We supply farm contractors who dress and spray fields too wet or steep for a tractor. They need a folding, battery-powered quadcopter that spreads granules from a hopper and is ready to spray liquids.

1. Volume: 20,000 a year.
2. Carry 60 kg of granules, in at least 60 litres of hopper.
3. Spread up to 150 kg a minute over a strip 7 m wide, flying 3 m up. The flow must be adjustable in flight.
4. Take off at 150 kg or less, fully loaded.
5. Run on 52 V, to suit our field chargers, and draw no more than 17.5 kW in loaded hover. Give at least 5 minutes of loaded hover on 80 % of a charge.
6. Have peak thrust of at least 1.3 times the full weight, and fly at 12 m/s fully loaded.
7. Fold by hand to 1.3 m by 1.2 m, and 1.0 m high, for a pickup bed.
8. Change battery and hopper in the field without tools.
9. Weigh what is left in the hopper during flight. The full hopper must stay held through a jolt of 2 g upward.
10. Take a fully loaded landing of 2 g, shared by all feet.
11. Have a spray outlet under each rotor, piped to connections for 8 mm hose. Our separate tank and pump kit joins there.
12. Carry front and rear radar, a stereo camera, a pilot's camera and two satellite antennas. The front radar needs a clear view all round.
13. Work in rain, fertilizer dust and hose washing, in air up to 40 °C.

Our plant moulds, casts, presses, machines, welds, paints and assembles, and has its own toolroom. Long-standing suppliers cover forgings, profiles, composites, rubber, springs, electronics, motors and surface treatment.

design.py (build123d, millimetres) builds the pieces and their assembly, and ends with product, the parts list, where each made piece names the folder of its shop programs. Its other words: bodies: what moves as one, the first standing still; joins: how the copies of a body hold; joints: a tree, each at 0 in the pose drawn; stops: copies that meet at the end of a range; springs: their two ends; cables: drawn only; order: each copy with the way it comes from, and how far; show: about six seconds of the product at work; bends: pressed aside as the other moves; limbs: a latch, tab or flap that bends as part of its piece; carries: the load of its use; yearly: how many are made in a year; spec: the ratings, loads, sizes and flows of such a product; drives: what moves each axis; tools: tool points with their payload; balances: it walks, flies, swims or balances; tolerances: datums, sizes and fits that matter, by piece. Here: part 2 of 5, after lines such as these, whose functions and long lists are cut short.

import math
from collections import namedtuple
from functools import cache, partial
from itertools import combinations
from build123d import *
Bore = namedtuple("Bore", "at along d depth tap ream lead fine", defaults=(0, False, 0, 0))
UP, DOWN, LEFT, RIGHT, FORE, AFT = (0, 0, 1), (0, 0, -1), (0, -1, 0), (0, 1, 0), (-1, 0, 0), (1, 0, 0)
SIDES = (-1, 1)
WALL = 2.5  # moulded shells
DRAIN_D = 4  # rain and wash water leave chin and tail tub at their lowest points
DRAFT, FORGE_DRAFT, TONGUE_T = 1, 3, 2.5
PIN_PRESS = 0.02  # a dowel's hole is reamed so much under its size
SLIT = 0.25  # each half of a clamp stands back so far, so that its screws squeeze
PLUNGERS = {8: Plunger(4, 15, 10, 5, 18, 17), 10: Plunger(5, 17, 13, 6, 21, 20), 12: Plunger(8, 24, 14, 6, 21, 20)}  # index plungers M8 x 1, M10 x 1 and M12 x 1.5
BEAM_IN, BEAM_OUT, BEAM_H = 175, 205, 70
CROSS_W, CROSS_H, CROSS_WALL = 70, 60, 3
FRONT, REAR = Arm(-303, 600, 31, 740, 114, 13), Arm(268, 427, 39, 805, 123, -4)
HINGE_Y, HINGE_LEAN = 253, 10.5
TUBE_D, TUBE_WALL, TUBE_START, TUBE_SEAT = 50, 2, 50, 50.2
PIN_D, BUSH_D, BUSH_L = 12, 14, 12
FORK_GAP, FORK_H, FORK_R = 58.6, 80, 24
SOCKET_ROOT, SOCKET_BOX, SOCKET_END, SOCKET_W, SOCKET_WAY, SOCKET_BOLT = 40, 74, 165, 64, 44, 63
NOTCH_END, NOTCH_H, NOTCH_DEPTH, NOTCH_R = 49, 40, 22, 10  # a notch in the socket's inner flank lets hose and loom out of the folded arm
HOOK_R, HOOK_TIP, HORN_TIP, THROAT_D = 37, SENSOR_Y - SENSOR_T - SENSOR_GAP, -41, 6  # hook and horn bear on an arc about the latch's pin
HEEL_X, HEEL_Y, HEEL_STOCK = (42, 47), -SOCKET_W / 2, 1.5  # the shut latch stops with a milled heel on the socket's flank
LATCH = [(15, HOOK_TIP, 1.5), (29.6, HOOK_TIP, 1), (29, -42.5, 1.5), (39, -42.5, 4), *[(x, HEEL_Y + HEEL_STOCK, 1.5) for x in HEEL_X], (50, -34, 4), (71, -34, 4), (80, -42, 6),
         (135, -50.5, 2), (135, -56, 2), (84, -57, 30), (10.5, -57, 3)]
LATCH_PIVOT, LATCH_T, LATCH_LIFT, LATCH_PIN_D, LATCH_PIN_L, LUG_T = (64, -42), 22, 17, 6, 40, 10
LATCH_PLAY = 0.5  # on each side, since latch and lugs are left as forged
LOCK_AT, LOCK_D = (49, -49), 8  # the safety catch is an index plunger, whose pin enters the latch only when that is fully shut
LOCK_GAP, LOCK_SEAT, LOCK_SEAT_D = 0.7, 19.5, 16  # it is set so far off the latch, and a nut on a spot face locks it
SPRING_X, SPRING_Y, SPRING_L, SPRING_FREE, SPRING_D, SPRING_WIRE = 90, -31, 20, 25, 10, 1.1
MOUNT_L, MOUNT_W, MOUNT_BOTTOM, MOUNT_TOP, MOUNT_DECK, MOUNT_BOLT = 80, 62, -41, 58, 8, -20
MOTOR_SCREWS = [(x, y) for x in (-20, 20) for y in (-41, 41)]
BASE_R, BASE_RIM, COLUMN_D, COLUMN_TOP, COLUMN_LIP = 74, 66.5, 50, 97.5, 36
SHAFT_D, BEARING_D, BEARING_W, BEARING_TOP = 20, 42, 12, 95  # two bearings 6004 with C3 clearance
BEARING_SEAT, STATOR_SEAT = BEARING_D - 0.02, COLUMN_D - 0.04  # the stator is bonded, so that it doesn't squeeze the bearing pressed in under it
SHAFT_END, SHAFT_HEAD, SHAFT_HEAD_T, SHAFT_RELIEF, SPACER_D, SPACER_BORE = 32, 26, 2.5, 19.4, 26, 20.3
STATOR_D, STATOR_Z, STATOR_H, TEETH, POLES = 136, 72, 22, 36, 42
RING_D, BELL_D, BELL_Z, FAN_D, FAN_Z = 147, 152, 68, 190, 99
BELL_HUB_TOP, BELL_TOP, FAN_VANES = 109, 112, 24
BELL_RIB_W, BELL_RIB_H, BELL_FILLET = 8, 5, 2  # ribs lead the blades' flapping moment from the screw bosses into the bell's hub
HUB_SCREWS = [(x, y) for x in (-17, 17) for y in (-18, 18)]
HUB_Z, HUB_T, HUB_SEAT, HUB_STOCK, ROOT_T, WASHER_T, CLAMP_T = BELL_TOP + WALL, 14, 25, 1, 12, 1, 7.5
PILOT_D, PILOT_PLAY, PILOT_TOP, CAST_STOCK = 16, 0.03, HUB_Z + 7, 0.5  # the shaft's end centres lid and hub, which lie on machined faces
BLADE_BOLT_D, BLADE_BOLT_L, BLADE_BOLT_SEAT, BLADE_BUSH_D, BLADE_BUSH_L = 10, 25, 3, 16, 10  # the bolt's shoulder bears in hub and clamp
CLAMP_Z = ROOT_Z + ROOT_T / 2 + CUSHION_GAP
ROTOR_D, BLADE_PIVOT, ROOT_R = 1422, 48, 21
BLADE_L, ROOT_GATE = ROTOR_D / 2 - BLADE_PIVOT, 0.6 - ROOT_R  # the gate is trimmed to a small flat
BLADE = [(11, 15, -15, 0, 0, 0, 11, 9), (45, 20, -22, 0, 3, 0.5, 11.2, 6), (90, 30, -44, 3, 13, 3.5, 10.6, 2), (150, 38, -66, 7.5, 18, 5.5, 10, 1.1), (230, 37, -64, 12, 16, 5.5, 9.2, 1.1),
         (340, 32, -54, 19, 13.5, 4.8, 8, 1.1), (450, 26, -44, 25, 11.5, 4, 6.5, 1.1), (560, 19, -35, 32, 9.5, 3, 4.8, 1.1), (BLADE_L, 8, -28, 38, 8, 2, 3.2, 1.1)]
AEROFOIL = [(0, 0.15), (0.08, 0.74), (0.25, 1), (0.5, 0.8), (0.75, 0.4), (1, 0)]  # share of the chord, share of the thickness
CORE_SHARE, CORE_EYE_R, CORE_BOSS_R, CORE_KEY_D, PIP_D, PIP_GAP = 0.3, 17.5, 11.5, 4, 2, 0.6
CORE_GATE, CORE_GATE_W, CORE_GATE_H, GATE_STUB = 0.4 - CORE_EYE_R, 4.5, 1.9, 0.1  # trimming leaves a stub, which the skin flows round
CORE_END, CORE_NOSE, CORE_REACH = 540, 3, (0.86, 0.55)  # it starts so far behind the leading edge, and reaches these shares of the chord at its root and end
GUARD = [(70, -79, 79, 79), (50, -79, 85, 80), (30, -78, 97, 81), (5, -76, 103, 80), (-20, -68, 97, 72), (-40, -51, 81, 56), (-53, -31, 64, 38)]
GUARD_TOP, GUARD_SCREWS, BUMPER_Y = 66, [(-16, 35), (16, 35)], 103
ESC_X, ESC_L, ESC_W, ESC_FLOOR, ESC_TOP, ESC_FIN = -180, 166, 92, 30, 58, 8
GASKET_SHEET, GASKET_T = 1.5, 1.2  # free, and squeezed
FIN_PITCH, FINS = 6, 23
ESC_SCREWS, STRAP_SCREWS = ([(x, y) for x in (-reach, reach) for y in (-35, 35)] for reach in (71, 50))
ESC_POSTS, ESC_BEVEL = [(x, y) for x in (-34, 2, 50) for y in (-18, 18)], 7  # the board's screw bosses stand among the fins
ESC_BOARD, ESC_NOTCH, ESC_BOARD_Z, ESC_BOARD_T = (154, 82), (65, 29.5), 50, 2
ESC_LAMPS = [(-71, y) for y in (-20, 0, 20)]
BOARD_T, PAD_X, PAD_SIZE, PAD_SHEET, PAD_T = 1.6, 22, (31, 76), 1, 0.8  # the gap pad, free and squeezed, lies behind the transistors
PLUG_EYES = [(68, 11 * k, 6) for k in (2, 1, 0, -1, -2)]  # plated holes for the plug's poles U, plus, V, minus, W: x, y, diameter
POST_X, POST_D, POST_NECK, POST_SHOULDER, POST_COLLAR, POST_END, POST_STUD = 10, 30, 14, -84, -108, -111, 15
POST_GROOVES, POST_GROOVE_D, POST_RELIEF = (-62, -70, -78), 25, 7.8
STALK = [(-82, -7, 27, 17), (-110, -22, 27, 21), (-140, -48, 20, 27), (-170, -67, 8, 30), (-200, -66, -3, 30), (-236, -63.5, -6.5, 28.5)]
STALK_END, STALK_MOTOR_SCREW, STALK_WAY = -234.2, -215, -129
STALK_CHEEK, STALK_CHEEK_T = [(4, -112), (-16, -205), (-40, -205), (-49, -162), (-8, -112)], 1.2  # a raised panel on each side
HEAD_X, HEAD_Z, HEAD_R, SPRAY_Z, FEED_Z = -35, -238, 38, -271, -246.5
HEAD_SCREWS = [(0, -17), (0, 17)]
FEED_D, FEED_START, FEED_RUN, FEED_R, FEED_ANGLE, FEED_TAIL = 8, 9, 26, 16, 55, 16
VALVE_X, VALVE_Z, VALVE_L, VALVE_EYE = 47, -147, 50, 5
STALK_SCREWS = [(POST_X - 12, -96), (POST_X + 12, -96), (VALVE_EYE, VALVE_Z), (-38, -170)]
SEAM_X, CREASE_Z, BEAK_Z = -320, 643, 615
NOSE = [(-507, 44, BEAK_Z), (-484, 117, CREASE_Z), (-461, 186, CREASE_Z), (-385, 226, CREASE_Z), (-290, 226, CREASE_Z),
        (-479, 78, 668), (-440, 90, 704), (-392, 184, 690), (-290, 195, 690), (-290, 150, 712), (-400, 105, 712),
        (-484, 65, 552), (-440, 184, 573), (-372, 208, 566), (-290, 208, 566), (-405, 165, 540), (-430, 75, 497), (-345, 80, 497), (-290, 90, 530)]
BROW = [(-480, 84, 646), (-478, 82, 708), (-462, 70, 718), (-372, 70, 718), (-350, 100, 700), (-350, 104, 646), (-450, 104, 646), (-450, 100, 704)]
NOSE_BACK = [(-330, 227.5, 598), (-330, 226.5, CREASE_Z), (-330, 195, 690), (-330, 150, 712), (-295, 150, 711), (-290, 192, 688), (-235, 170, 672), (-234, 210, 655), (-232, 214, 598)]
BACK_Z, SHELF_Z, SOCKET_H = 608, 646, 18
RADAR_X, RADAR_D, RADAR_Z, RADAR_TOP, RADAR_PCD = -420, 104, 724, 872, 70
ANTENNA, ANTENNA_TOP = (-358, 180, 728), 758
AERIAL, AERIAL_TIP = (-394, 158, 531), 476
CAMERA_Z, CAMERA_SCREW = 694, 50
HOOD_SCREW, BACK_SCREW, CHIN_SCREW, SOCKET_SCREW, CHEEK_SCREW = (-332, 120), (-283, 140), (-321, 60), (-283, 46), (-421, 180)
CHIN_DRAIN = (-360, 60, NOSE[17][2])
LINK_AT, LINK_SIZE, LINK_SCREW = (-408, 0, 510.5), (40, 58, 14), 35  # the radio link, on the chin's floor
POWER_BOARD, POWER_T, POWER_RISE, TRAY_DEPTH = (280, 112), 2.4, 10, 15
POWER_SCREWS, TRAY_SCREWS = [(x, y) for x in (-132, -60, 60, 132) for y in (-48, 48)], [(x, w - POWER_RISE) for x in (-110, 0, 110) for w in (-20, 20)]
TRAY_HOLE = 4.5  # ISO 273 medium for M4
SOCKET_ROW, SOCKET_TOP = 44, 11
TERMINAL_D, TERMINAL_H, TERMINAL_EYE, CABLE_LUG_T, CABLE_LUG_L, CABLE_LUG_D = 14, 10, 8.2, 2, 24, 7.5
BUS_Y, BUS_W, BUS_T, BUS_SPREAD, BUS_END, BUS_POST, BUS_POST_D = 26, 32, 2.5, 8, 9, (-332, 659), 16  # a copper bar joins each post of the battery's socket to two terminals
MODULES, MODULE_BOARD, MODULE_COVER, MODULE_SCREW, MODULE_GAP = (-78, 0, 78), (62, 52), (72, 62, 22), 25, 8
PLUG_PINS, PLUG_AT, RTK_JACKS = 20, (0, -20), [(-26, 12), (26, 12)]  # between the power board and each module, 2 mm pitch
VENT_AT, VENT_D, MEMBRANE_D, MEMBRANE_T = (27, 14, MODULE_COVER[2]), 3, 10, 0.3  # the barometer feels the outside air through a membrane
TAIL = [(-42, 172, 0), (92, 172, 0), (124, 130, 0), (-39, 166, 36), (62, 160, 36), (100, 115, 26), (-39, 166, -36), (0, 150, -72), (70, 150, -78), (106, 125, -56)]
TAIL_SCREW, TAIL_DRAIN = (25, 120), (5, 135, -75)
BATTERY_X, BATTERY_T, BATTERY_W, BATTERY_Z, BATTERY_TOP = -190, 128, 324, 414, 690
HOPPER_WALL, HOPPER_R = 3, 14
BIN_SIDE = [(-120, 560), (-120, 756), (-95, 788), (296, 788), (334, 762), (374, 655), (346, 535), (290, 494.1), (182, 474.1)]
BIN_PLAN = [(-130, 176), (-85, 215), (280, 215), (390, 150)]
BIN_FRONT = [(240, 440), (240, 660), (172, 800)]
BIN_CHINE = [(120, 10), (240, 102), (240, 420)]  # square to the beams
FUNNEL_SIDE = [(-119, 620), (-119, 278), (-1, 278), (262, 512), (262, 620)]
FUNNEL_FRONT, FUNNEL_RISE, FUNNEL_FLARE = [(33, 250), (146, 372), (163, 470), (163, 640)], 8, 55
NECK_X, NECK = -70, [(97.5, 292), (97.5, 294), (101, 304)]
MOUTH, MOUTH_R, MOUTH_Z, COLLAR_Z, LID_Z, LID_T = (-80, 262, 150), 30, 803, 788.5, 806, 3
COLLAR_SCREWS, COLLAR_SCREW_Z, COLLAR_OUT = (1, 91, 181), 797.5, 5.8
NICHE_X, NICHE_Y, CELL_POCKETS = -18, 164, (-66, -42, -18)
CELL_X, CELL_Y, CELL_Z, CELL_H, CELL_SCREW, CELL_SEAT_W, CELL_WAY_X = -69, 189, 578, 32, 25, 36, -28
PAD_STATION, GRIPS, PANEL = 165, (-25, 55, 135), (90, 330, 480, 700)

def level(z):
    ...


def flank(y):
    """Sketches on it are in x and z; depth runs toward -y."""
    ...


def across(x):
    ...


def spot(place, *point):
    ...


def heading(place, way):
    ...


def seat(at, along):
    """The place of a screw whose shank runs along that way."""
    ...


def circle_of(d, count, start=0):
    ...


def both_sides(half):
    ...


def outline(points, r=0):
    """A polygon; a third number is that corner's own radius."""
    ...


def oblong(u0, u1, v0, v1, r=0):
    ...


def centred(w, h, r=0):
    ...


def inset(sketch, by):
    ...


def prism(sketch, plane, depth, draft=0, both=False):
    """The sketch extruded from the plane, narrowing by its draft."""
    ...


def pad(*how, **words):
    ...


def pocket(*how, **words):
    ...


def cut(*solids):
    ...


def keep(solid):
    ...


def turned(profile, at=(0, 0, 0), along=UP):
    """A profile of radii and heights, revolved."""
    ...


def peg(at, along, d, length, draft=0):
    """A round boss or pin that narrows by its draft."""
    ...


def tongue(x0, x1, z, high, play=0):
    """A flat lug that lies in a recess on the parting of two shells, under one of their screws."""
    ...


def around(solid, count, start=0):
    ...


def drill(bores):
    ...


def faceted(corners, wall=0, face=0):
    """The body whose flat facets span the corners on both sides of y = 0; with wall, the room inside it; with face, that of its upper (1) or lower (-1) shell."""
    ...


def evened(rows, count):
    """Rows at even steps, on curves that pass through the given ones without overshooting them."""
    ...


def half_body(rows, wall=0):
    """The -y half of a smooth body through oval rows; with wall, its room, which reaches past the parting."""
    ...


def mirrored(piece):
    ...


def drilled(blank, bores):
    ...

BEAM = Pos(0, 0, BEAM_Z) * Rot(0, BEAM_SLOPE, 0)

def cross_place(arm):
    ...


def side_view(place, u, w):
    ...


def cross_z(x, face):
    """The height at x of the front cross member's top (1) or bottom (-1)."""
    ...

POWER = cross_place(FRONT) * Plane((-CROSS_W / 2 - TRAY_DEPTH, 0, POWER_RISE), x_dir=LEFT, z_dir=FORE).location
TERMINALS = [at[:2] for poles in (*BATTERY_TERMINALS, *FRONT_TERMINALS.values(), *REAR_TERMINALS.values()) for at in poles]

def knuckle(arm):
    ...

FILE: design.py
def make_front_knuckle():
    return knuckle(FRONT)


def make_rear_knuckle():
    return knuckle(REAR)


def socket_forging():
    half, high, gap = SOCKET_W / 2, FORK_H / 2 + 2.2, FORK_GAP / 2 - 2.2
    middle = (SOCKET_ROOT + SOCKET_BOX) / 2
    with BuildPart() as piece:
        pad(outline([(-30, high), (SOCKET_BOX, high, 3), (SOCKET_BOX, -high, 3), (-30, -high), (-30, -gap), (SOCKET_ROOT - 3.5, -gap, 3), (SOCKET_ROOT - 3.5, gap, 3), (-30, gap)]), flank(0), half, FORGE_DRAFT, both=True)
        keep(prism(outline([(-FORK_R, 0), (-FORK_R + 2, -20, 16), (30, -half - 1), (90, -half - 1), (90, half + 1), (30, half + 1), (-FORK_R + 2, 20, 16)]), level(-50), 100))
        add(turned([(0, 60), (31.5, 60), (31.5, 100), (30, 104), (29.5, 150), (28, SOCKET_END + 1), (0, SOCKET_END + 1)], along=AFT))
        keep(prism(oblong(-40, SOCKET_END, -60, 60), flank(0), 60, FORGE_DRAFT, both=True))
        for side in SIDES:
            pad(oblong(LOCK_AT[0] - 8, LATCH_PIVOT[0] + 8, side * (LATCH_T / 2 + LATCH_PLAY), side * (LATCH_T / 2 + LUG_T), 2), flank(-half + 2), 26, FORGE_DRAFT)  # latch lugs
            pocket(outline([(middle, side * 5), (middle + 12, side * 35), (middle - 12, side * 35)], 1.5), flank(half), 4, 7)  # truss
            pocket(outline([(middle + side * 3, 0), (middle + side * 13, -26), (middle + side * 13, 26)], 1.5), flank(half), 4, 7)
        notch = prism(oblong(FORK_R, NOTCH_END, -NOTCH_H / 2, NOTCH_H / 2, NOTCH_R), flank(half), NOTCH_DEPTH, 7)
        cut(notch.fillet(2, notch.edges().group_by(Axis.Y)[0]))
        add(peg((SPRING_X, -25, 0), LEFT, SPRING_D + 7, 8.5, 5))
    return piece.part


SOCKET_BORES = [Bore((SOCKET_END + 2, 0, 0), FORE, SOCKET_WAY, SOCKET_END - 35), Bore((SOCKET_END, 0, 0), FORE, TUBE_SEAT, SOCKET_END - TUBE_START, lead=2),
                Bore((0, 0, FORK_H / 2), DOWN, PIN_D, FORK_H + 2, ream=True, lead=0.5), Bore((0, 0, -FORK_H / 2), UP, PIN_D - 1, 2, lead=1), Bore((SOCKET_BOLT, 0, FORK_H / 2), DOWN, 6.2, FORK_H + 1),
                Bore((*LATCH_PIVOT, LATCH_T / 2 + LUG_T), DOWN, LATCH_PIN_D - PIN_PRESS, LATCH_PIN_L + 4, ream=True, lead=1),
                Bore((*LOCK_AT, LATCH_T / 2 + LUG_T), DOWN, LOCK_D, LUG_T + 5, LUG_T + 3, fine=1), Bore((SPRING_X, SPRING_Y - 3, 0), RIGHT, SPRING_D + 0.5, 2.85)]
FORK_LEAD = 1.5


def make_arm_socket():
    with BuildPart() as piece:
        add(socket_forging())
        gap = both_sides([(FORK_GAP / 2 + FORK_LEAD + 1, -FORK_R - 1), (FORK_GAP / 2, FORK_LEAD - FORK_R), (FORK_GAP / 2, SOCKET_ROOT)])
        pocket(outline([(x, z) for z, x in gap]), flank(0), 40, both=True)
        for side in SIDES:
            pocket(oblong(-40, SOCKET_BOX + 1, -40, 40), level(side * FORK_H / 2), side * 5)
        cut(peg((*LOCK_AT, LOCK_SEAT), UP, LOCK_SEAT_D, LUG_T))
        drill(SOCKET_BORES)
    return piece.part


def latch_forging():
    with BuildPart() as piece:
        pad(outline(LATCH), Plane.XY, LATCH_T / 2, FORGE_DRAFT, both=True)
    return piece.part


LATCH_BORES = [Bore((*LATCH_PIVOT, LATCH_T / 2), DOWN, LATCH_PIN_D + 0.05, LATCH_T + 2, ream=True, lead=0.4), Bore((*LOCK_AT, LATCH_T / 2), DOWN, PLUNGERS[LOCK_D].pin + 0.5, LATCH_T + 1, lead=0.4),
               Bore((SPRING_X, SPRING_Y - 10, 0), LEFT, SPRING_D + 2, SPRING_L - 10.6)]
HOOK_ARC = (162, 178.5)  # where the milled face begins and ends, about the latch's pin


def make_latch():
    with BuildPart() as piece:
        add(latch_forging())
        drill(LATCH_BORES)
        with BuildSketch():
            with BuildLine(mode=Mode.PRIVATE) as path:
                CenterArc(LATCH_PIVOT, HOOK_R - THROAT_D / 2, HOOK_ARC[0], HOOK_ARC[1] - HOOK_ARC[0])
            SlotArc(path.wire(), THROAT_D)
        extrude(amount=LATCH_T, both=True, mode=Mode.SUBTRACT)
        split(bisect_by=flank(HEEL_Y))
    return piece.part


def make_latch_spring():
    return ring(SPRING_D - 2 * SPRING_WIRE, SPRING_D, SPRING_L)


def arm_tube(c):
    with BuildPart() as piece:
        with BuildSketch(across(TUBE_START)):
            Circle(TUBE_D / 2)
            Circle(TUBE_D / 2 - TUBE_WALL, mode=Mode.SUBTRACT)
        extrude(amount=c.arm.length + MOUNT_L / 2 - TUBE_START)
        cut(peg((SOCKET_BOLT, 0, -TUBE_D), UP, 6.2, 2 * TUBE_D), c.pin.inverse() * c.pod * peg((MOUNT_BOLT, -TUBE_D, 0), RIGHT, 6.2, 2 * TUBE_D))
    return piece.part


# ---------------------------------------------------------------- rotor drive

def mount_section():
    half, deck = MOUNT_W / 2, MOUNT_TOP - MOUNT_DECK
    with BuildSketch() as section:
        add(outline(both_sides([(15, MOUNT_BOTTOM, 2), (half, -12, 6), (half, deck, 2), (49, deck, 1), (49, MOUNT_TOP, 1)])))
        add(outline(both_sides([(8, 29), (half - 7, 20), (half - 7, deck)]), 3), mode=Mode.SUBTRACT)
        Circle(TUBE_SEAT / 2 - 0.6, mode=Mode.SUBTRACT)
    return section.sketch


MOUNT_BORES = [Bore((-MOUNT_L / 2, 0, 0), AFT, TUBE_SEAT, MOUNT_L + 1, lead=1), Bore((0, 0, MOUNT_TOP), DOWN, 37, MOUNT_DECK + 1), Bore((POST_X, 0, MOUNT_BOTTOM), UP, 10, 24, 20),
               *[Bore((x, y, MOUNT_TOP), DOWN, 6.6, MOUNT_DECK + 1) for x, y in MOTOR_SCREWS],
               *[Bore((x, side * MOUNT_W / 2, z), (0, -side, 0), 4, 12, 9) for x, z in GUARD_SCREWS for side in SIDES],
               *[Bore((MOUNT_BOLT, side * MOUNT_W / 2, 0), (0, -side, 0), 6, 12, 9) for side in SIDES]]


def make_motor_mount():
    with BuildPart() as piece:
        pad(mount_section(), across(-MOUNT_L / 2), MOUNT_L)
        drill(MOUNT_BORES)
    return piece.part


def vent(r0, r1, angle):
    corners = [Vector(r, 0).rotate(Axis.Z, a) for r, a in ((r0, -angle), (r1, -angle), (r1, 0), (r1, angle), (r0, angle), (r0, 0))]
    return outline([(p.X, p.Y) for p in corners], 3)

def base_casting():
    floor, under, column = MOUNT_TOP + 3.5, MOUNT_TOP - 0.5, COLUMN_D / 2
    with BuildPart() as piece:
        add(turned([(20.7, under), (BASE_R + 0.6, under), (BASE_R + 0.4, BASE_RIM), (BASE_R - 2.5, BASE_RIM), (BASE_R - 2.8, floor, 1), (column + 2, floor, 1), (column + 1.7, STATOR_Z + 0.4),
                    (column + 0.7, STATOR_Z + 0.4), (column + 0.3, COLUMN_TOP), (COLUMN_LIP / 2, COLUMN_TOP), (COLUMN_LIP / 2 + 0.1, BEARING_TOP - 0.4), (20.2, BEARING_TOP - 0.4)]))
        add([peg((x, y, floor), UP, 13, 8.5, 2) for x, y in MOTOR_SCREWS])
        cut(*[peg((x, y, under), UP, 4.6, 13, 1.5) for x, y in MOTOR_SCREWS])
        cut(*around(prism(vent(54, 69, 22), level(under), 5, 3), 6, 30))  # air comes in and water drains here
    return piece.part


BASE_BORES = [Bore((x, y, MOUNT_TOP), UP, 6, 17, 14) for x, y in MOTOR_SCREWS]


def make_motor_base():
    with BuildPart() as piece:
        add(base_casting())
        cut(turned([(0, 50), (80, 50), (80, 70), (BASE_R, 70), (BASE_R, MOUNT_TOP), (BEARING_SEAT / 2 + 0.5, MOUNT_TOP), (BEARING_SEAT / 2, MOUNT_TOP + 0.5), (BEARING_SEAT / 2, BEARING_TOP), (0, BEARING_TOP)]))
        cut(turned([(STATOR_SEAT / 2, STATOR_Z), (30, STATOR_Z), (30, COLUMN_TOP), (STATOR_SEAT / 2 - 0.8, COLUMN_TOP), (STATOR_SEAT / 2, COLUMN_TOP - 0.8)]))
        drill(BASE_BORES)
    return piece.part


def bell_casting():
    web, top, r = FAN_Z + 1, FAN_Z + 4.5, BELL_D / 2
    with BuildPart() as piece:
        add(turned([(9.6, BEARING_TOP - 0.4), (13, BEARING_TOP - 0.4), (13.2, web, BELL_FILLET), (26.3, web), (26.5, BEARING_TOP), (28.3, BEARING_TOP), (28.5, web),  # hub, and the lip over the column
                    (RING_D / 2 - 0.9, web, 1), (RING_D / 2 - 0.35, BELL_Z), (r - 0.2, BELL_Z), (r + 0.2, FAN_Z, 1), (FAN_D / 2 + 0.5, FAN_Z), (FAN_D / 2 + 0.4, FAN_Z + WALL),
                    (r, FAN_Z + WALL), (r - 5, top), (15.5, top), (15.3, BELL_HUB_TOP), (9.3, BELL_HUB_TOP)]))
        add([peg((x, y, top), UP, 13, BELL_TOP + CAST_STOCK - top, 2) for x, y in HUB_SCREWS])
        for x, y in HUB_SCREWS:
            pad(oblong(SHAFT_HEAD / 2, math.hypot(x, y), -BELL_RIB_W / 2, BELL_RIB_W / 2), Plane((0, 0, top), x_dir=(x, y, 0), z_dir=UP), BELL_RIB_H, 2)
        cut(*[peg((x, y, BELL_TOP + CAST_STOCK), DOWN, 4.6, 10.5, 1.5) for x, y in HUB_SCREWS])
        cut(*around(prism(vent(37, 66, 21), level(top), -4, 3), 6))
    return piece.part


BELL_BORES = [Bore((x, y, BELL_TOP), DOWN, 6, 18, 14) for x, y in HUB_SCREWS]


def make_rotor_bell():
    """It is balanced with its magnets, shaft and lid, by epoxy on the web; the blades are paired by their moment."""
    with BuildPart() as piece:
        add(bell_casting())
        cut(turned([(0, BELL_Z), (RING_D / 2 + 0.5, BELL_Z), (RING_D / 2, BELL_Z + 0.5), (RING_D / 2, BEARING_TOP), (SHAFT_D / 2, BEARING_TOP), (SHAFT_D / 2, BELL_TOP), (0, BELL_TOP)]))
        cut(Pos(0, 0, FAN_Z - 1) * ring(FAN_D, FAN_D + 4, 5))
        split(bisect_by=level(BELL_TOP), keep=Keep.BOTTOM)
        drill(BELL_BORES)
    return piece.part


LID_SEAT_R = 32


def fan_lid_casting():
    r, rim, under, top = FAN_D / 2, FAN_Z + 8, BELL_TOP - CAST_STOCK, HUB_Z + CAST_STOCK
    with BuildPart() as piece:
        add(turned([(0, under), (LID_SEAT_R + 1.5, under), (39, BELL_TOP - 2.2), (78, rim), (r, rim), (r - 0.1, rim + 2), (78, rim + 2.4), (40, BELL_TOP), (LID_SEAT_R, top), (0, top)]))
        add(around(prism(oblong(79, r - 1, -1.1, 1.1), level(rim), FAN_Z + WALL + 0.3 - rim, 2), FAN_VANES))
        cut(*[peg((x, y, top), DOWN, 6.8, top - under, 2) for x, y in HUB_SCREWS])
    return piece.part


def make_fan_lid():
    r, under = PILOT_D / 2, BELL_TOP - CAST_STOCK
    with BuildPart() as piece:
        add(fan_lid_casting())
        split(bisect_by=level(HUB_Z), keep=Keep.BOTTOM)
        cut(turned([(0, under), (LID_SEAT_R + CAST_STOCK, under), (LID_SEAT_R, BELL_TOP), (r, BELL_TOP), (r, HUB_Z), (0, HUB_Z)]))
    return piece.part


SHAFT_PRESS = 0.04
SHAFT = [(SHAFT_D / 2 - 0.8, SHAFT_END), (SHAFT_D / 2, SHAFT_END + 0.8), (SHAFT_D / 2, BEARING_TOP), ((SHAFT_D + SHAFT_PRESS) / 2, BEARING_TOP + 1),
         ((SHAFT_D + SHAFT_PRESS) / 2, BELL_HUB_TOP), (SHAFT_HEAD / 2, BELL_HUB_TOP), (SHAFT_HEAD / 2, BELL_HUB_TOP + SHAFT_HEAD_T)]
PILOT_R, PILOT_LEAD = (PILOT_D - PILOT_PLAY) / 2, 0.8
PILOT = [(PILOT_R, SHAFT[-1][1]), (PILOT_R, PILOT_TOP - PILOT_LEAD), (PILOT_R - PILOT_LEAD, PILOT_TOP)]


def make_motor_shaft():
    with BuildPart() as piece:
        add(turned([(0, SHAFT_END), *SHAFT, *PILOT, (0, PILOT_TOP)]))
        cut(Pos(0, 0, BELL_HUB_TOP - 2) * ring(SHAFT_RELIEF, SHAFT_HEAD + 2, 2))
    return piece.part


SPACER_L = BEARING_TOP - MOUNT_TOP - 2 * BEARING_W


def make_bearing_spacer():
    return ring(SPACER_BORE, SPACER_D, SPACER_L)


def dog_bone():
    tip = BLADE_PIVOT + ROOT_R
    return outline(both_sides([(24, -27, 8), (33, -20, 8), (tip, -22, 19), (tip, 22, 19), (33, 20, 8), (24, 27, 8)]))


def hub_forging():
    with BuildPart() as piece:
        pad(dog_bone(), level(HUB_Z - HUB_STOCK), HUB_T + 2 * HUB_STOCK, FORGE_DRAFT)
        for side in SIDES:
            pad(oblong(-24, 24, side * 18 - 7, side * 18 + 7, 6), level(HUB_Z + HUB_T), CLAMP_Z + HUB_STOCK - HUB_Z - HUB_T, FORGE_DRAFT)
    return piece.part


HUB_BORES = [Bore((0, 0, HUB_Z), UP, PILOT_D, HUB_T + HUB_STOCK + 2, ream=True, lead=0.5), *[Bore((x, y, CLAMP_Z), DOWN, 6.2, CLAMP_Z - HUB_Z + 1) for x, y in HUB_SCREWS],
             *[Bore((side * BLADE_PIVOT, 0, HUB_Z + HUB_T), DOWN, 8, HUB_T + 6, HUB_T + 3) for side in SIDES]]


def make_blade_hub():
    floor, far = HUB_Z + HUB_T, BLADE_PIVOT + ROOT_R + 1
    with BuildPart() as piece:
        add(hub_forging())
        keep(prism(outline(both_sides([(far, HUB_Z), (far, floor), (HUB_SEAT, floor), (HUB_SEAT, CLAMP_Z)])), flank(0), 30, both=True))
        cut(*[peg((side * BLADE_PIVOT, 0, floor), DOWN, BLADE_BOLT_D, BLADE_BOLT_SEAT) for side in SIDES])
        drill(HUB_BORES)
    return piece.part


def clamp_forging():
    with BuildPart() as piece:
        pad(dog_bone(), level(CLAMP_Z), CLAMP_T, 7)
        cut(peg((0, 0, CLAMP_Z + CLAMP_T), DOWN, 24, 2.5, 20))
    return piece.part


CLAMP_BORES = [*[Bore((x, y, CLAMP_Z + CLAMP_T), DOWN, 6.2, CLAMP_T + 1) for x, y in HUB_SCREWS], *[Bore((side * BLADE_PIVOT, 0, CLAMP_Z + CLAMP_T), DOWN, BLADE_BOLT_D, CLAMP_T + 2, ream=True, lead=0.4) for side in SIDES]]


def make_blade_clamp():
    return drilled(clamp_forging(), CLAMP_BORES)


BLADE_ROWS = evened(BLADE, 36)


def blade_points(row, face):
    """On a section's top (1), middle (0) or underside (-1), from the leading edge back."""
    x, lead, trail, rise, angle, camber, thick, edge = row
    points = []
    for t, share in AEROFOIL:
        y = lead + (trail - lead) * t
        points.append(Vector(x, y, rise + y * math.tan(math.radians(angle)) + camber * (4 * t * (1 - t) - 0.4) + face * (edge + share * (thick - edge)) / 2))
    return points


def blade_line(row, face):
    return Edge.make_spline(blade_points(row, face), parameters=[t for t, _ in AEROFOIL])


def rounded_section(top, under, bulge):
    with BuildLine() as edge:
        add([top, under])
        for end, out in ((0, RIGHT), (1, LEFT)):
            add(Edge.make_spline([top @ end, (top @ end + under @ end) / 2 + Vector(out) * bulge, under @ end], parameters=[0, 0.5, 1]))
    return Face(edge.wire())


def core_section(row):
    first, last = CORE_NOSE / (row[1] - row[2]), CORE_REACH[0] + (CORE_REACH[1] - CORE_REACH[0]) * row[0] / CORE_END
    lines, steps = [blade_line(row, face * CORE_SHARE) for face in (1, -1)], [k / 4 for k in range(5)]
    return rounded_section(*(Edge.make_spline([line @ (first + (last - first) * t) for t in steps], parameters=steps) for line in lines), 0.4)


def blade_eye(r, thick):
    return turned([(0, -thick / 2), (r - 0.15, -thick / 2), (r, 0), (r - 0.15, thick / 2), (0, thick / 2)])


@cache
def blade_form():
    sections = [rounded_section(blade_line(row, 1), blade_line(row, -1), row[-1] / 4) for row in BLADE_ROWS]
    with BuildPart() as piece:
        loft(sections)
        add(blade_eye(ROOT_R, ROOT_T))
        split(bisect_by=across(ROOT_GATE))
    return piece.part


@cache
def core_form():
    """Its boss stands on the second mould's pin, pips keep it in the middle, and holes key the skin to it."""
    rows = [row for row in BLADE_ROWS if row[0] < CORE_END]
    sections = [core_section(row) for row in rows]
    with BuildPart() as piece:
        loft(sections)
        add([blade_eye(CORE_EYE_R, ROOT_T / 3), blade_eye(CORE_BOSS_R, ROOT_T)])
        split(bisect_by=across(CORE_GATE))
        for row in rows[7::7]:
            under, top = (blade_points(row, face)[2] for face in SIDES)
            add(peg(under + (0, 0, PIP_GAP), UP, PIP_D, top.Z - under.Z - 2 * PIP_GAP))
        cut(*[peg(blade_points(row, 1)[2], DOWN, CORE_KEY_D, ROOT_T) for row in rows[4::7]])
    return piece.part


def core_moulding():
    pin = BLADE_BUSH_D - 1.2
    with BuildPart() as piece:
        add(core_form())
        cut(*[peg((0, 0, 0), way, pin, ROOT_T / 2, -DRAFT) for way in (UP, DOWN)])
    return piece.part


BLADE_BORES = [Bore((0, 0, ROOT_T / 2), DOWN, BLADE_BUSH_D, ROOT_T + 2, ream=True, lead=0.5)]


def make_blade_core_ccw():
    return drilled(core_moulding(), BLADE_BORES)


def make_blade_core_cw():
    return mirrored(make_blade_core_ccw())


def gate_stub():
    return Pos(CORE_GATE, 0, CORE_GATE_H / 2) * Box(2 * GATE_STUB, CORE_GATE_W, CORE_GATE_H)


def make_blade_ccw():
    stub = gate_stub()
    with BuildPart() as piece:
        add(blade_form())
        cut(core_form())
        cut(stub)
    return piece.part


def make_blade_cw():
    return mirrored(make_blade_ccw())


def guard_bounds():
    """Open at the top, and toward the arm."""
    return prism(outline([(-95, GUARD_TOP), (130, GUARD_TOP), (130, -70), (-95, -70), (-95, -29), (-46, -29, 10), (-46, 40, 10), (-95, 40)]), flank(0), BUMPER_Y + 5, 0.7)


def guard_openings():
    return [peg((POST_X, 0, -70), UP, POST_D + 1, 26), peg((VALVE_X, 0, -70), UP, 22, 28)]


@cache
def guard_half(bumper):
    """bumper: the half that faces outward when the arm is folded."""
    wells, floor = [(x, -MOUNT_W / 2, z) for x, z in GUARD_SCREWS], GUARD[-1][0]
    forms = []
    for wall in (0, WALL):
        with BuildPart() as form:
            add(half_body(GUARD, wall))
            split(bisect_by=Plane((0, 0, floor + wall + 0.2), z_dir=(0, 0.02, 1)))
            if bumper:
                pad(oblong(wall - 24, 44 - wall, wall - 26, 34 - wall, 17 - wall), flank(-56), BUMPER_Y - 56 - wall, 15)
        forms.append(form.part)
    with BuildPart() as piece:
        add(forms[0])
        keep(guard_bounds())
        cut(forms[1] - [peg(at, LEFT, 12.5, 55, -DRAFT) for at in wells])
        cut(*guard_openings(), *[peg((x, y - 3, z), LEFT, 8, 55, -DRAFT) for x, y, z in wells], *[peg(at, LEFT, 4.5, 3) for at in wells])
    return piece.part


def make_motor_guard():
    return guard_half(False)


def make_bumper_guard():
    return guard_half(True)


def make_bumper_guard_twin():
    return mirrored(make_bumper_guard())


def make_motor_guard_twin():
    return mirrored(make_motor_guard())


# ---------------------------------------------------------------- speed controller

ESC_RIM, ESC_BOARD_TOP = ESC_FLOOR + GASKET_T, ESC_BOARD_Z + ESC_BOARD_T
PLUG_NECK = both_sides([(21, ESC_RIM), (20, ESC_RIM + 17)])
PLUG_SEALANT = 0.5  # the plug's neck lies on the gasket, and is bedded in silicone on its other three sides


def case_opening():
    return prism(inset(outline(PLUG_NECK), -PLUG_SEALANT), across(ESC_L / 2 - 6), 10)


def case_form(wall=0):
    with BuildPart() as form:
        pad(centred(ESC_L - 2 * wall, ESC_W - 2 * wall, 10 - wall), level(ESC_RIM), ESC_TOP - ESC_RIM - wall, 2)
        split(bisect_by=Plane((ESC_L / 2 - ESC_BEVEL, 0, ESC_TOP), z_dir=(1, 0, 1)).offset(-wall), keep=Keep.BOTTOM)
    return form.part


def case_casting():
    first, ceiling = (ESC_L - 18) / 2 - (FINS - 1) * FIN_PITCH, ESC_TOP - WALL
    with BuildPart() as piece:
        add(case_form())
        cut(case_form(WALL))
        fin = prism(centred(2.4, ESC_W - 8), level(ESC_TOP), ESC_FIN, 2)
        add([Pos(first + k * FIN_PITCH, 0, 0) * fin for k in range(FINS)])
        add([peg((x, y, ESC_TOP), UP, 6, ESC_FIN, 2) for x, y in ESC_POSTS])
        add([peg((x, y, ESC_BOARD_TOP), UP, 6.5, ceiling - ESC_BOARD_TOP, -2) for x, y in ESC_POSTS])
        add(Pos(PAD_X, 0, 0) * prism(centred(*(size + 4 for size in PAD_SIZE), 2), level(ceiling), ESC_BOARD_TOP + PAD_T - ceiling, 5))
        add([peg((x, y, ESC_RIM), UP, 8, ESC_TOP - ESC_RIM - 1, -DRAFT) for x, y in ESC_SCREWS])
        cut(*[peg((x, y, z), way, 3.2, 10.5, 1.5) for x, y in ESC_SCREWS for z, way in ((ESC_RIM, UP), (ESC_TOP, DOWN))])
        cut(case_opening(), *[peg((x, y, ESC_TOP), DOWN, 7, WALL, 2) for x, y in ESC_LAMPS])
    return piece.part


CASE_BORES = [*[Bore((x, y, ESC_RIM), UP, 4, 15, 12) for x, y in ESC_SCREWS], *[Bore((x, y, ESC_BOARD_TOP), UP, 3, 10.5, 8.5) for x, y in ESC_POSTS]]


def make_controller_case():
    return drilled(case_casting(), CASE_BORES)


def make_controller_gasket():
    with BuildPart() as piece:
        with BuildSketch():
            RectangleRounded(ESC_L, ESC_W, 10)
            RectangleRounded(ESC_L - 12, 2 * ESC_NOTCH[1], 4, mode=Mode.SUBTRACT)
            with Locations(*ESC_SCREWS):
                Circle(2.25, mode=Mode.SUBTRACT)
        extrude(amount=GASKET_SHEET)
    return piece.part


def make_controller_saddle():
    under = ESC_FLOOR - 3
    with BuildPart() as rib:
        pad(centred(2.8, ESC_W - 6), level(under), 0.5 - under, 0.7)
        keep(prism(outline(both_sides([(30, 0), (ESC_W / 2 - 4, under)])), across(-5), 10))
    with BuildPart() as piece:
        pad(centred(ESC_L, ESC_W, 10), level(ESC_FLOOR), -3, DRAFT)
        add([Pos(x, 0, 0) * rib.part for x in (-60, *range(-39, 40, 13), 60)])
        add([peg((x, y, 0.5), UP, 8, under - 0.5, -DRAFT) for x, y in STRAP_SCREWS])
        cut(peg((-ESC_L, 0, 0), AFT, TUBE_D, 2 * ESC_L), *[peg((x, y, ESC_FLOOR), DOWN, 4.5, 3) for x, y in ESC_SCREWS])
        cut(*[peg((x, y, 0.5), UP, 2.9, 24, 0.5) for x, y in STRAP_SCREWS])
    return piece.part


def strap_bounds():
    return prism(centred(126, 84, 6), level(-0.5), -32, DRAFT)


def make_controller_strap():
    with BuildPart() as piece:
        add(peg((-70, 0, 0), AFT, TUBE_D + 6, 140))
        for x, _ in STRAP_SCREWS[::2]:
            pad(oblong(x - 11, x + 11, -41, 41, 5), level(-0.5), -4, DRAFT)
        keep(strap_bounds())
        cut(peg((-70, 0, 0), AFT, TUBE_D, 140), *[peg((x, y, -0.5), DOWN, 4, 4, DRAFT) for x, y in STRAP_SCREWS])
    return piece.part


def make_lamp_lens():
    with BuildPart() as piece:
        pad(centred(15, 70, 5), Plane.XY, ESC_FIN, 8)
        pocket(centred(11, 66, 3), Plane.XY, ESC_FIN - 2, 8)
    return piece.part


def bare_board(sketch, screws, d, *holes, thick=BOARD_T):
    with BuildPart() as piece:
        extrude(sketch, thick)
        with Locations(*screws):
            Hole(d / 2)
        for x, y, size in holes:
            with Locations((x, y)):
                Hole(size / 2)
    return piece.part


def make_controller_board():
    (x, y), (notch_x, notch_y) = (size / 2 for size in ESC_BOARD), ESC_NOTCH
    end = [(notch_x, -y), (notch_x, -notch_y, 2), (x, -notch_y), (x, notch_y), (notch_x, notch_y, 2), (notch_x, y)]
    return bare_board(outline(both_sides(end)), ESC_POSTS, 3.2, *PLUG_EYES, thick=ESC_BOARD_T)


# ---------------------------------------------------------------- atomizer

POST = [(4.2, MOUNT_BOTTOM + POST_STUD), (5, MOUNT_BOTTOM + POST_STUD - 0.8), (5, MOUNT_BOTTOM), (POST_D / 2, MOUNT_BOTTOM), (POST_D / 2, POST_SHOULDER),
        (POST_NECK / 2, POST_SHOULDER), (POST_NECK / 2, POST_COLLAR), (10, POST_COLLAR), (10, POST_END)]


def make_stalk_post():
    with BuildPart() as piece:
        add(turned([(0, MOUNT_BOTTOM + POST_STUD), *POST, (0, POST_END)]))
        cut(*[Pos(0, 0, z) * ring(POST_GROOVE_D, POST_D + 2, 3) for z in POST_GROOVES])
        cut(Pos(0, 0, MOUNT_BOTTOM) * ring(POST_RELIEF, 12, 3))
    return piece.part


def stalk_bounds():
    return prism(oblong(-90, 50, STALK_END, POST_SHOULDER - 0.2), flank(-SLIT), 40, 0.7)


def stalk_openings():
    return [peg((POST_X, 0, POST_COLLAR - 1), UP, POST_NECK, 40), peg((15, 0, STALK_WAY), AFT, 5, 15)]


def valve_tongue(play=0):
    return tongue(VALVE_EYE - 5, VALVE_X - 23, VALVE_Z, 12, play)


def stalk_half(screwed):
    spots, motor = [(x, 0, z) for x, z in STALK_SCREWS], (HEAD_X, -23, STALK_MOTOR_SCREW)
    with BuildPart() as room:
        add(half_body(STALK, WALL))
        for z0, z1 in ((POST_SHOULDER - 3.5, POST_SHOULDER + 6), (POST_COLLAR, POST_COLLAR + 3.2)):
            pocket(oblong(-40, 40, z0, z1), flank(-24), -26, 0.7)  # the two webs that grip the post
        cut(*[peg(at, LEFT, 11.5 if screwed else 7.5, 32, -DRAFT) for at in spots], peg(motor, LEFT, 11, 10, -DRAFT))
    with BuildPart() as piece:
        add(half_body(STALK))
        add(half_body(STALK, -STALK_CHEEK_T) & prism(outline(STALK_CHEEK, 3), flank(-10), 25, 2))
        cut(room.part)
        keep(stalk_bounds())
        cut(*stalk_openings(), peg(motor, LEFT, 3.4, 3), peg(Vector(motor) + (0, -WALL, 0), LEFT, 6.6, 8, -DRAFT))
        if screwed:
            cut(*[peg((x, -3, z), LEFT, 7.4, 32, -DRAFT) for x, _, z in spots], *[peg(at, LEFT, 3.8, 3) for at in spots])
        else:
            cut(*[peg(at, LEFT, 2.9, deep, 0.5) for at, deep in zip(spots, (15, 10.5, 17, 26))])
    return piece.part


def make_stalk_shell():
    return stalk_half(True)


def make_stalk_back():
    with BuildPart() as piece:
        add(mirrored(stalk_half(False)))
        cut(valve_tongue(0.1))
    return piece.part


def head_moulding():
    z, r = HEAD_Z, HEAD_R
    with BuildPart() as piece:
        add(turned([(5, z), (29.6, z, 1), (30, z - 14), (r - 0.2, z - 16, 1), (r, z - 21), (r - WALL, z - 21), (r - WALL - 0.1, z - 18), (27.5, z - 16), (27.2, z - WALL), (5, z - WALL)]))
        add(around(prism(oblong(r - WALL + 0.1, r - 0.2, -1.8, 1.8), level(z - 21), -7, 2), 30))  # teeth that break the spray up
        cut(*[peg((x, y, z), DOWN, 3.4, WALL) for x, y in HEAD_SCREWS])
    return piece.part


HEAD_BORES = [Bore((31, 0, FEED_Z), FORE, FEED_D + 0.1, 6)]


def make_atomizer_head():
    return drilled(head_moulding(), HEAD_BORES)


def d_shape(d, flat):
    with BuildSketch() as shape:
        Circle(d / 2)
        add(oblong(flat, d, -d, d), mode=Mode.SUBTRACT)
    return shape.sketch


def make_atomizer_disc():
    z = SPRAY_Z
    with BuildPart() as piece:
        add(turned([(0, z), (HEAD_R, z), (HEAD_R - 0.1, z + 3), (6, z + 3), (5.8, z + 8), (0, z + 8)]))
        add(around(prism(oblong(13, HEAD_R - 5, -0.7, 0.7), level(z + 3), 2.5, 2), 18))
        pocket(d_shape(6.1, 2.55), level(z), 8)
    return piece.part


FEED_WAY = Vector(1, 0, 0).rotate(Axis.Y, -FEED_ANGLE)
FEED_KNEE = Vector(FEED_START + FEED_RUN + FEED_R * math.tan(math.radians(FEED_ANGLE / 2)), 0, FEED_Z)
FEED_END = FEED_KNEE + FEED_WAY * (FEED_TAIL + FEED_R * math.tan(math.radians(FEED_ANGLE / 2)))


def make_feed_tube():
    with BuildPart() as piece:
        with BuildLine() as path:
            FilletPolyline((FEED_START, 0, FEED_Z), FEED_KNEE, FEED_END, radius=FEED_R)
        with BuildSketch(Plane((FEED_START, 0, FEED_Z), z_dir=AFT)):
            Circle(FEED_D / 2)
            Circle(FEED_D / 2 - 1, mode=Mode.SUBTRACT)
        sweep(path=path.wire())
    return piece.part


# ---------------------------------------------------------------- nose and tail

def pair(x, y, *z):
    return [(x, side * y, *z) for side in SIDES]


def under_crease():
    """All that lies below the crease on which hood and chin meet."""
    return prism(outline(both_sides([(400, 400), (400, CREASE_Z), (NOSE[1][1], CREASE_Z), (NOSE[0][1], BEAK_Z)])), across(-650), 500)


def front_cross_room():
    return cross_place(FRONT) * prism(centred(CROSS_W + 20, CROSS_H), flank(BEAM_IN - 10), 2 * (BEAM_IN - 10))


def wells_to_cross(screw, face):
    """Two screw wells that stand on the front cross member: their outsides, and their bores."""
    way, spots = (0, 0, face), pair(*screw, cross_z(screw[0], face))
    outside = [peg((x, y, z - 2 * face), way, 12.5, 100, -0.7) - front_cross_room() for x, y, z in spots]
    return outside, [turned([(0, -2), (2.25, -2), (2.25, 3), (4, 3), (5.2, 100), (0, 100)], at, way) for at in spots]


def hood_bounds():
    return prism(oblong(-600, SEAM_X, -300, 300), level(BEAK_Z - 5), 150, 0.6)


def hood_form(wall=0):
    with BuildPart() as form:
        add(faceted(NOSE, wall))
        add(faceted(BROW, wall))
        add(peg((RADAR_X, 0, RADAR_Z - wall), DOWN, RADAR_D + 2 - 2 * wall, 30, -2))
        add([peg((x, y, z - wall), DOWN, 50 - 2 * wall, 70, -4) for x, y, z in pair(*ANTENNA)])
    return form.part


def hood_moulding():
    wells, bores = wells_to_cross(HOOD_SCREW, 1)
    bosses = pair(*CHEEK_SCREW, CREASE_Z)
    with BuildPart() as room:
        add(hood_form(WALL))
        cut(*wells, *[peg(at, UP, 7.5, 60, -DRAFT) for at in bosses])
    with BuildPart() as piece:
        add(hood_form())
        cut(room.part, under_crease() - wells)
        keep(hood_bounds())
        cut(*bores, *[peg(at, UP, 2.9, 29, 0.5) for at in bosses], *[peg(at, DOWN, 10.5, WALL) for at in pair(*ANTENNA)])
        cut(peg((RADAR_X, 0, RADAR_Z), DOWN, 24, WALL), *[peg((RADAR_X + x, y, RADAR_Z), DOWN, 4.5, WALL) for x, y in circle_of(RADAR_PCD, 3)])
        for side in SIDES:
            pocket(outline([(-502, side * 41), (-502, side * 47), (-484, side * 69), (-484, side * 63)]), level(665), -50, 0.6)  # air slots beside the beak
    return piece.part


BROW_FACE = Plane((BROW[0][0], 0, BROW[0][2]), x_dir=LEFT, z_dir=(BROW[0][2] - BROW[1][2], 0, BROW[1][0] - BROW[0][0]))
CAMERA = BROW_FACE.location * Pos(0, CAMERA_Z - BROW[0][2], 0)
HOOD_BORES = [Bore(spot(CAMERA, y, 0, 0), heading(CAMERA, DOWN), d, 4) for y, d in ((-CAMERA_SCREW, 4.5), (0, 10), (CAMERA_SCREW, 4.5))]


def make_nose_hood():
    return drilled(hood_moulding(), HOOD_BORES)


def chin_bounds():
    """The chin's cheeks end before the corner plates; its floor runs on under the cross member."""
    with BuildPart() as bounds:
        pad(outline([(-600, 660), (-346, 660), (-376, 470), (-600, 470)]), flank(300), 600)
        pad(oblong(-420, -306, -166, 166), level(660), -190, 0.6)
    return bounds.part


def chin_form(wall=0):
    with BuildPart() as form:
        add(faceted(NOSE, wall, -bool(wall)))
        add([peg((x, y, z + wall), UP, 25 - 2 * wall, 30, -5) for x, y, z in pair(*AERIAL)])
    return form.part

def chin_moulding():
    wells, bores = wells_to_cross(CHIN_SCREW, -1)
    cheeks, posts = pair(*CHEEK_SCREW, CREASE_Z), pair(LINK_AT[0], LINK_SCREW, LINK_AT[2])
    with BuildPart() as room:
        add(chin_form(WALL))
        cut(*wells, *[peg(at, DOWN, 12.5, 120, -0.7) for at in cheeks])
    with BuildPart() as piece:
        add(chin_form())
        cut(room.part)
        keep(under_crease())
        keep(chin_bounds())
        add([peg(at, DOWN, 7.5, 12, -DRAFT) for at in posts])
        cut(*[peg(at, DOWN, 2.9, 11, 0.5) for at in posts], *[peg(at, UP, DRAIN_D, WALL, DRAFT) for at in pair(*CHIN_DRAIN)])
        cut(*bores, *[turned([(0, 0), (1.9, 0), (1.9, 3), (4, 3), (5.4, 120), (0, 120)], at, DOWN) for at in cheeks], *[peg(at, UP, 8.5, WALL) for at in pair(*AERIAL)])
    return piece.part


JAW, KEEL = Vector(NOSE[11][0], 0, NOSE[11][2]), Vector(NOSE[16][0], 0, NOSE[16][2])
PILOT_CAMERA = Plane(JAW + (KEEL - JAW) * 0.62, x_dir=LEFT, z_dir=Vector(RIGHT).cross(KEEL - JAW)).location
CHIN_BORES = [Bore(PILOT_CAMERA.position, heading(PILOT_CAMERA, DOWN), 10.5, 4)]


def make_nose_chin():
    return drilled(chin_moulding(), CHIN_BORES)


def back_bounds():
    return prism(oblong(SEAM_X, -200, -300, 300), level(BACK_Z), 150, 0.6)


def back_opening():
    """Over the cross member and its hinges."""
    return prism(outline([(-340, BACK_Z), (-264, BACK_Z), (-269, CREASE_Z - 2), (-340, CREASE_Z - 2)]), flank(300), 600)


def back_form(wall=0):
    front = BATTERY_X - BATTERY_T / 2 - 2
    with BuildPart() as form:
        add(faceted(NOSE_BACK, wall))
        cut(faceted([(front, 165, 590), (front - 2, 167, 730), (-200, 165, 590), (-200, 167, 730)], -wall))  # battery bay
        cut(faceted([(-306, 58, SHELF_Z), (-240, 58, SHELF_Z), (-310, 85, 730), (-240, 85, 730)], -wall))  # shelf for its socket
    return form.part


def back_moulding():
    wells, bores = wells_to_cross(BACK_SCREW, 1)
    posts = pair(*SOCKET_SCREW, SHELF_Z)
    with BuildPart() as piece:
        add(back_form())
        cut(back_form(WALL) - wells)
        keep(back_bounds())
        cut(back_opening() - wells)
        add([peg(at, DOWN, 10, 16, DRAFT) - front_cross_room() for at in posts])
        cut(*bores, *[peg(at, DOWN, 4.8, 16, 0.6) for at in posts])
    return piece.part


BACK_BORES = [Bore((-304, y, SHELF_Z + SOCKET_H / 2), FORE, d, 8) for y, d in ((-BUS_Y, BUS_POST_D + 1), (0, 10), (BUS_Y, BUS_POST_D + 1))]


def make_nose_back():
    return drilled(back_moulding(), BACK_BORES)


def tail_opening():
    return prism(outline(both_sides([(CROSS_W / 2 + 0.5, -CROSS_H / 2 - 0.5), (CROSS_W / 2 + 1.2, 0), (CROSS_W / 2 + 0.5, CROSS_H / 2 + 0.5)])), flank(250), 500)


def tail_shell(face):
    way, spots = (0, 0, face), pair(*TAIL_SCREW, face * CROSS_H / 2)
    with BuildPart() as piece:
        add(faceted(TAIL))
        cut(faceted(TAIL, WALL, face) + tail_opening() - [peg(at, way, 12.5, 60, -DRAFT) for at in spots])
        split(bisect_by=Plane.XY, keep=Keep.TOP if face > 0 else Keep.BOTTOM)
        cut(*[turned([(0, 0), (2.25, 0), (2.25, 3), (4, 3), (5, 60), (0, 60)], at, way) for at in spots])
        if face > 0:
            pocket(centred(68, 48, 3), level(CROSS_H / 2 + 2), 6)  # for the load cell
        else:
            cut(*[peg(at, UP, DRAIN_D, 3 * WALL, DRAFT) for at in pair(*TAIL_DRAIN)])
    return piece.part


def make_tail_cover():
    return tail_shell(1)


def make_tail_tub():
    return tail_shell(-1)


TRAY_POSTS = [*POWER_SCREWS, *[(x + side * MODULE_SCREW, 0) for x in MODULES for side in SIDES]]


def make_power_tray():
    rim, deep = centred(*POWER_BOARD, 5), TRAY_DEPTH - GASKET_T
    with BuildPart() as piece:
        pad(rim, level(-GASKET_T), -deep, DRAFT)
        pocket(inset(rim, WALL), level(-GASKET_T), WALL - deep, DRAFT)
        add([peg((x, y, 0), DOWN, 6.4, TRAY_DEPTH - WALL, -DRAFT) for x, y in TRAY_POSTS])
        cut(*[peg((x, y, 0), DOWN, 2.3, TRAY_DEPTH - WALL, 0.5) for x, y in TRAY_POSTS], *[peg((x, y, -TRAY_DEPTH), UP, TRAY_HOLE, WALL) for x, y in TRAY_SCREWS])
    return piece.part


def frame_gasket(w, h):
    with BuildPart() as piece:
        with BuildSketch():
            RectangleRounded(w + 2, h + 2, 6)
            RectangleRounded(w - 6, h - 6, 2, mode=Mode.SUBTRACT)
        extrude(amount=GASKET_SHEET)
    return piece.part


def make_tray_gasket():
    return frame_gasket(*POWER_BOARD)


def make_power_board():
    return bare_board(centred(*POWER_BOARD), TRAY_POSTS, 3.2, *[(x, y, TERMINAL_EYE) for x, y in TERMINALS], thick=POWER_T)


BUS_BEND, BUS_FOOT = 90 + HINGE_LEAN, spot(POWER, 0, SOCKET_ROW, POWER_T + TERMINAL_H)
BUS_RISE = (BUS_POST[1] - BUS_FOOT.Z) / math.cos(math.radians(HINGE_LEAN))  # from the terminals to the inside of the bend
BUS_REACH = BUS_POST[0] - BUS_FOOT.X + BUS_RISE * math.sin(math.radians(HINGE_LEAN))  # and on to the post
BUS_HOLE = 6.6


def make_bus_bar():
    leg, long = Pos(BUS_RISE, 0, BUS_T) * Rot(0, -BUS_BEND, 0), BUS_REACH + BUS_END
    heel = (BUS_RISE + BUS_T * math.tan(math.radians(BUS_BEND / 2)), 0, 2 * BUS_T)
    with BuildPart() as piece:
        pad(outline([(-BUS_END, 0), heel, side_view(leg, long, -BUS_T), side_view(leg, long, 0), (BUS_RISE, BUS_T, BUS_T), (-BUS_END, BUS_T)]), flank(BUS_W / 2), BUS_W)
        cut(leg * peg((BUS_REACH, 0, 0), DOWN, BUS_HOLE, BUS_T), *[peg(at, UP, BUS_HOLE, BUS_T) for at in pair(0, BUS_SPREAD, 0)])
    return piece.part


def module_board():
    return bare_board(centred(*MODULE_BOARD), [(side * MODULE_SCREW, 0) for side in SIDES], 3.2)


def make_flight_board():
    return module_board()


def make_radio_board():
    return module_board()


def make_payload_board():
    return module_board()


COVER_BORES = [Bore((side * MODULE_SCREW, 0, MODULE_GAP + BOARD_T), UP, 3.2, 14) for side in SIDES]
JACK_BORES = [Bore((x, y, MODULE_COVER[2]), DOWN, 7, 3) for x, y in RTK_JACKS]
VENT_BORES = [Bore(VENT_AT, DOWN, VENT_D, 3)]


def cover_casting():
    w, h, top = MODULE_COVER
    with BuildPart() as piece:
        pad(centred(w, h, 5), level(GASKET_T), top - GASKET_T, 1.5)
        pocket(centred(w - 4, h - 4, 3), level(GASKET_T), top - GASKET_T - 2, 1.5)
        add([peg(bore.at, UP, 6.4, top - bore.at[2] - 1, -1.5) for bore in COVER_BORES])
        add([Pos(x, 0, 0) * prism(centred(2.2, h - 12), level(top), 4, 3) for x in range(-18, 19, 6)])
    return piece.part


def make_module_cover():
    return drilled(cover_casting(), COVER_BORES + VENT_BORES)


def make_radio_cover():
    return drilled(cover_casting(), COVER_BORES + JACK_BORES)


def make_module_gasket():
    return frame_gasket(*MODULE_COVER[:2])


# ---------------------------------------------------------------- hopper

def softened(views, wall, *niches):
    """The body that fills these outlines, each seen square to its plane, with rounded edges."""
    with BuildPart() as solid:
        for k, (points, plane) in enumerate(views):
            extrude(plane * inset(outline(points), HOPPER_R), 900, both=True, mode=Mode.INTERSECT if k else Mode.ADD)
        for niche in niches:
            cut(niche)
        offset(amount=HOPPER_R - wall, kind=Kind.ARC)
    return solid.part


def mouth(grow):
    x0, x1, half = MOUTH
    return oblong(x0 - grow, x1 + grow, -half - grow, half + grow, MOUTH_R + grow)


def cell_niche():
    """The right one, before the edges are rounded out into it."""
    with BuildPart() as solid:
        pad(oblong(-250, NICHE_X + HOPPER_R, NICHE_Y - HOPPER_R, 300), level(CELL_Z + CELL_H + HOPPER_R), -200)
        fillet(solid.edges(), HOPPER_R + 6)
    return solid.part


def dent(face, u0, u1, v0, v1, depth, wall, slope):
    """A shallow pocket with sloping sides; with wall, the bulge that it makes inside."""
    above, lean = 2, math.radians(slope)
    grow = above * math.tan(lean) + wall / math.cos(lean)
    with BuildPart() as solid:
        pad(oblong(u0 - grow, u1 + grow, v0 - grow, v1 + grow, 7.2 + grow), level(above), -above - depth - wall, slope)
        fillet(solid.edges().group_by(Axis.Z)[0], 4 + wall)
    return face * solid.part


def hopper_form(wall=0, past=0):
    """The hopper's outside; with wall, its room. Mouth and neck run on by past."""
    (lip_r, lip_z), (_, flare_z), (neck_r, neck_z) = NECK
    plan = [(x, y) for y, x in both_sides([(y, x) for x, y in BIN_PLAN])]
    views = [(BIN_SIDE, Plane.XZ), (plan, Plane.XY), (both_sides(BIN_FRONT), Plane.YZ), (both_sides(BIN_CHINE), Plane(BEAM * Plane.YZ.location))]
    funnel_view = Plane((NECK_X, 0, 0), x_dir=RIGHT, z_dir=Vector(AFT).rotate(Axis.Y, -FUNNEL_RISE))
    (y0, z0), (y1, z1) = BIN_FRONT[1:]
    side, shoulder, ledge = flank(-BIN_PLAN[1][1]), Plane((0, -y0, z0), x_dir=AFT, z_dir=(0, z0 - z1, y0 - y1)), CELL_Z + CELL_H
    panel = dent(side, *PANEL, 3, wall, 60)
    dents = [*[dent(shoulder, x - 22, x + 22, 76, 126, 6, wall, 45) for x in GRIPS],
             *[dent(side, x - 8, x + 8, ledge + 20, ledge + 54, 4.5, wall, 45) for x in CELL_POCKETS]]  # three wide pockets over the load cell
    with BuildPart() as form:
        add(softened([(FUNNEL_SIDE, Plane.XZ), (both_sides(FUNNEL_FRONT), funnel_view)], wall))
        keep(peg((NECK_X, 0, neck_z - 4), UP, 2 * (neck_r - 10 - wall / math.cos(math.radians(FUNNEL_FLARE))), 400, -FUNNEL_FLARE))
        flare = form.faces().filter_by(GeomType.CONE).edges()
        fillet([edge for edge in flare if edge.center().Z > neck_z and edge.geom_type != GeomType.LINE], 10 - wall)
        for x, r, z in ((NECK_X, neck_r, neck_z), (NECK_X + 38, 80, neck_z + 96)):
            with BuildSketch(level(z)):
                with Locations((x, 0)):
                    Circle(r - 1.05 * wall)
        loft()
        fillet(form.edges(Select.NEW), 6 + wall)
        add(softened(views, wall, cell_niche(), mirrored(cell_niche())))
        cut(*dents, *map(mirrored, dents))
        fillet(form.edges(Select.NEW), 7 - wall)
        cut(panel, mirrored(panel))
        add(turned([(0, lip_z - past - 1), (lip_r - wall, lip_z - past - 1), (lip_r - wall, flare_z), (neck_r - 1.05 * wall, neck_z), (0, neck_z)], (NECK_X, 0, 0)))
        pad(mouth(-wall), level(MOUTH_Z - 30), 30 + past)
        fillet(form.edges(Select.NEW), 4.5 + wall)
    return form.part


CHINE = Vector(0, *BIN_CHINE[1]) - Vector(0, *BIN_CHINE[0])
PADS = [BEAM * Pos(PAD_STATION, 0, 0) * Rot(0, 0, turn) * Plane(Vector(0, *BIN_CHINE[0]) + CHINE * 0.57, x_dir=AFT, z_dir=CHINE.cross(Vector(AFT))).location for turn in (180, 0)]
COLLAR_SPOTS = [seat((x, side * MOUTH[2], COLLAR_SCREW_Z), (0, -side, 0)) for side in SIDES for x in COLLAR_SCREWS]
COLLAR_BORES = [Bore(spot(place, 0, 0, 7), heading(place, DOWN), 4.5, 12) for place in COLLAR_SPOTS]
HOPPER_BORES = [*COLLAR_BORES, *[Bore(place.position, heading(place, DOWN), 8, 5) for place in PADS]]


def make_hopper():
    with BuildPart() as piece:
        add(hopper_form())
        cut(hopper_form(HOPPER_WALL, 2))
        split(bisect_by=level(NECK[0][1]))
        drill(HOPPER_BORES)
    return piece.part
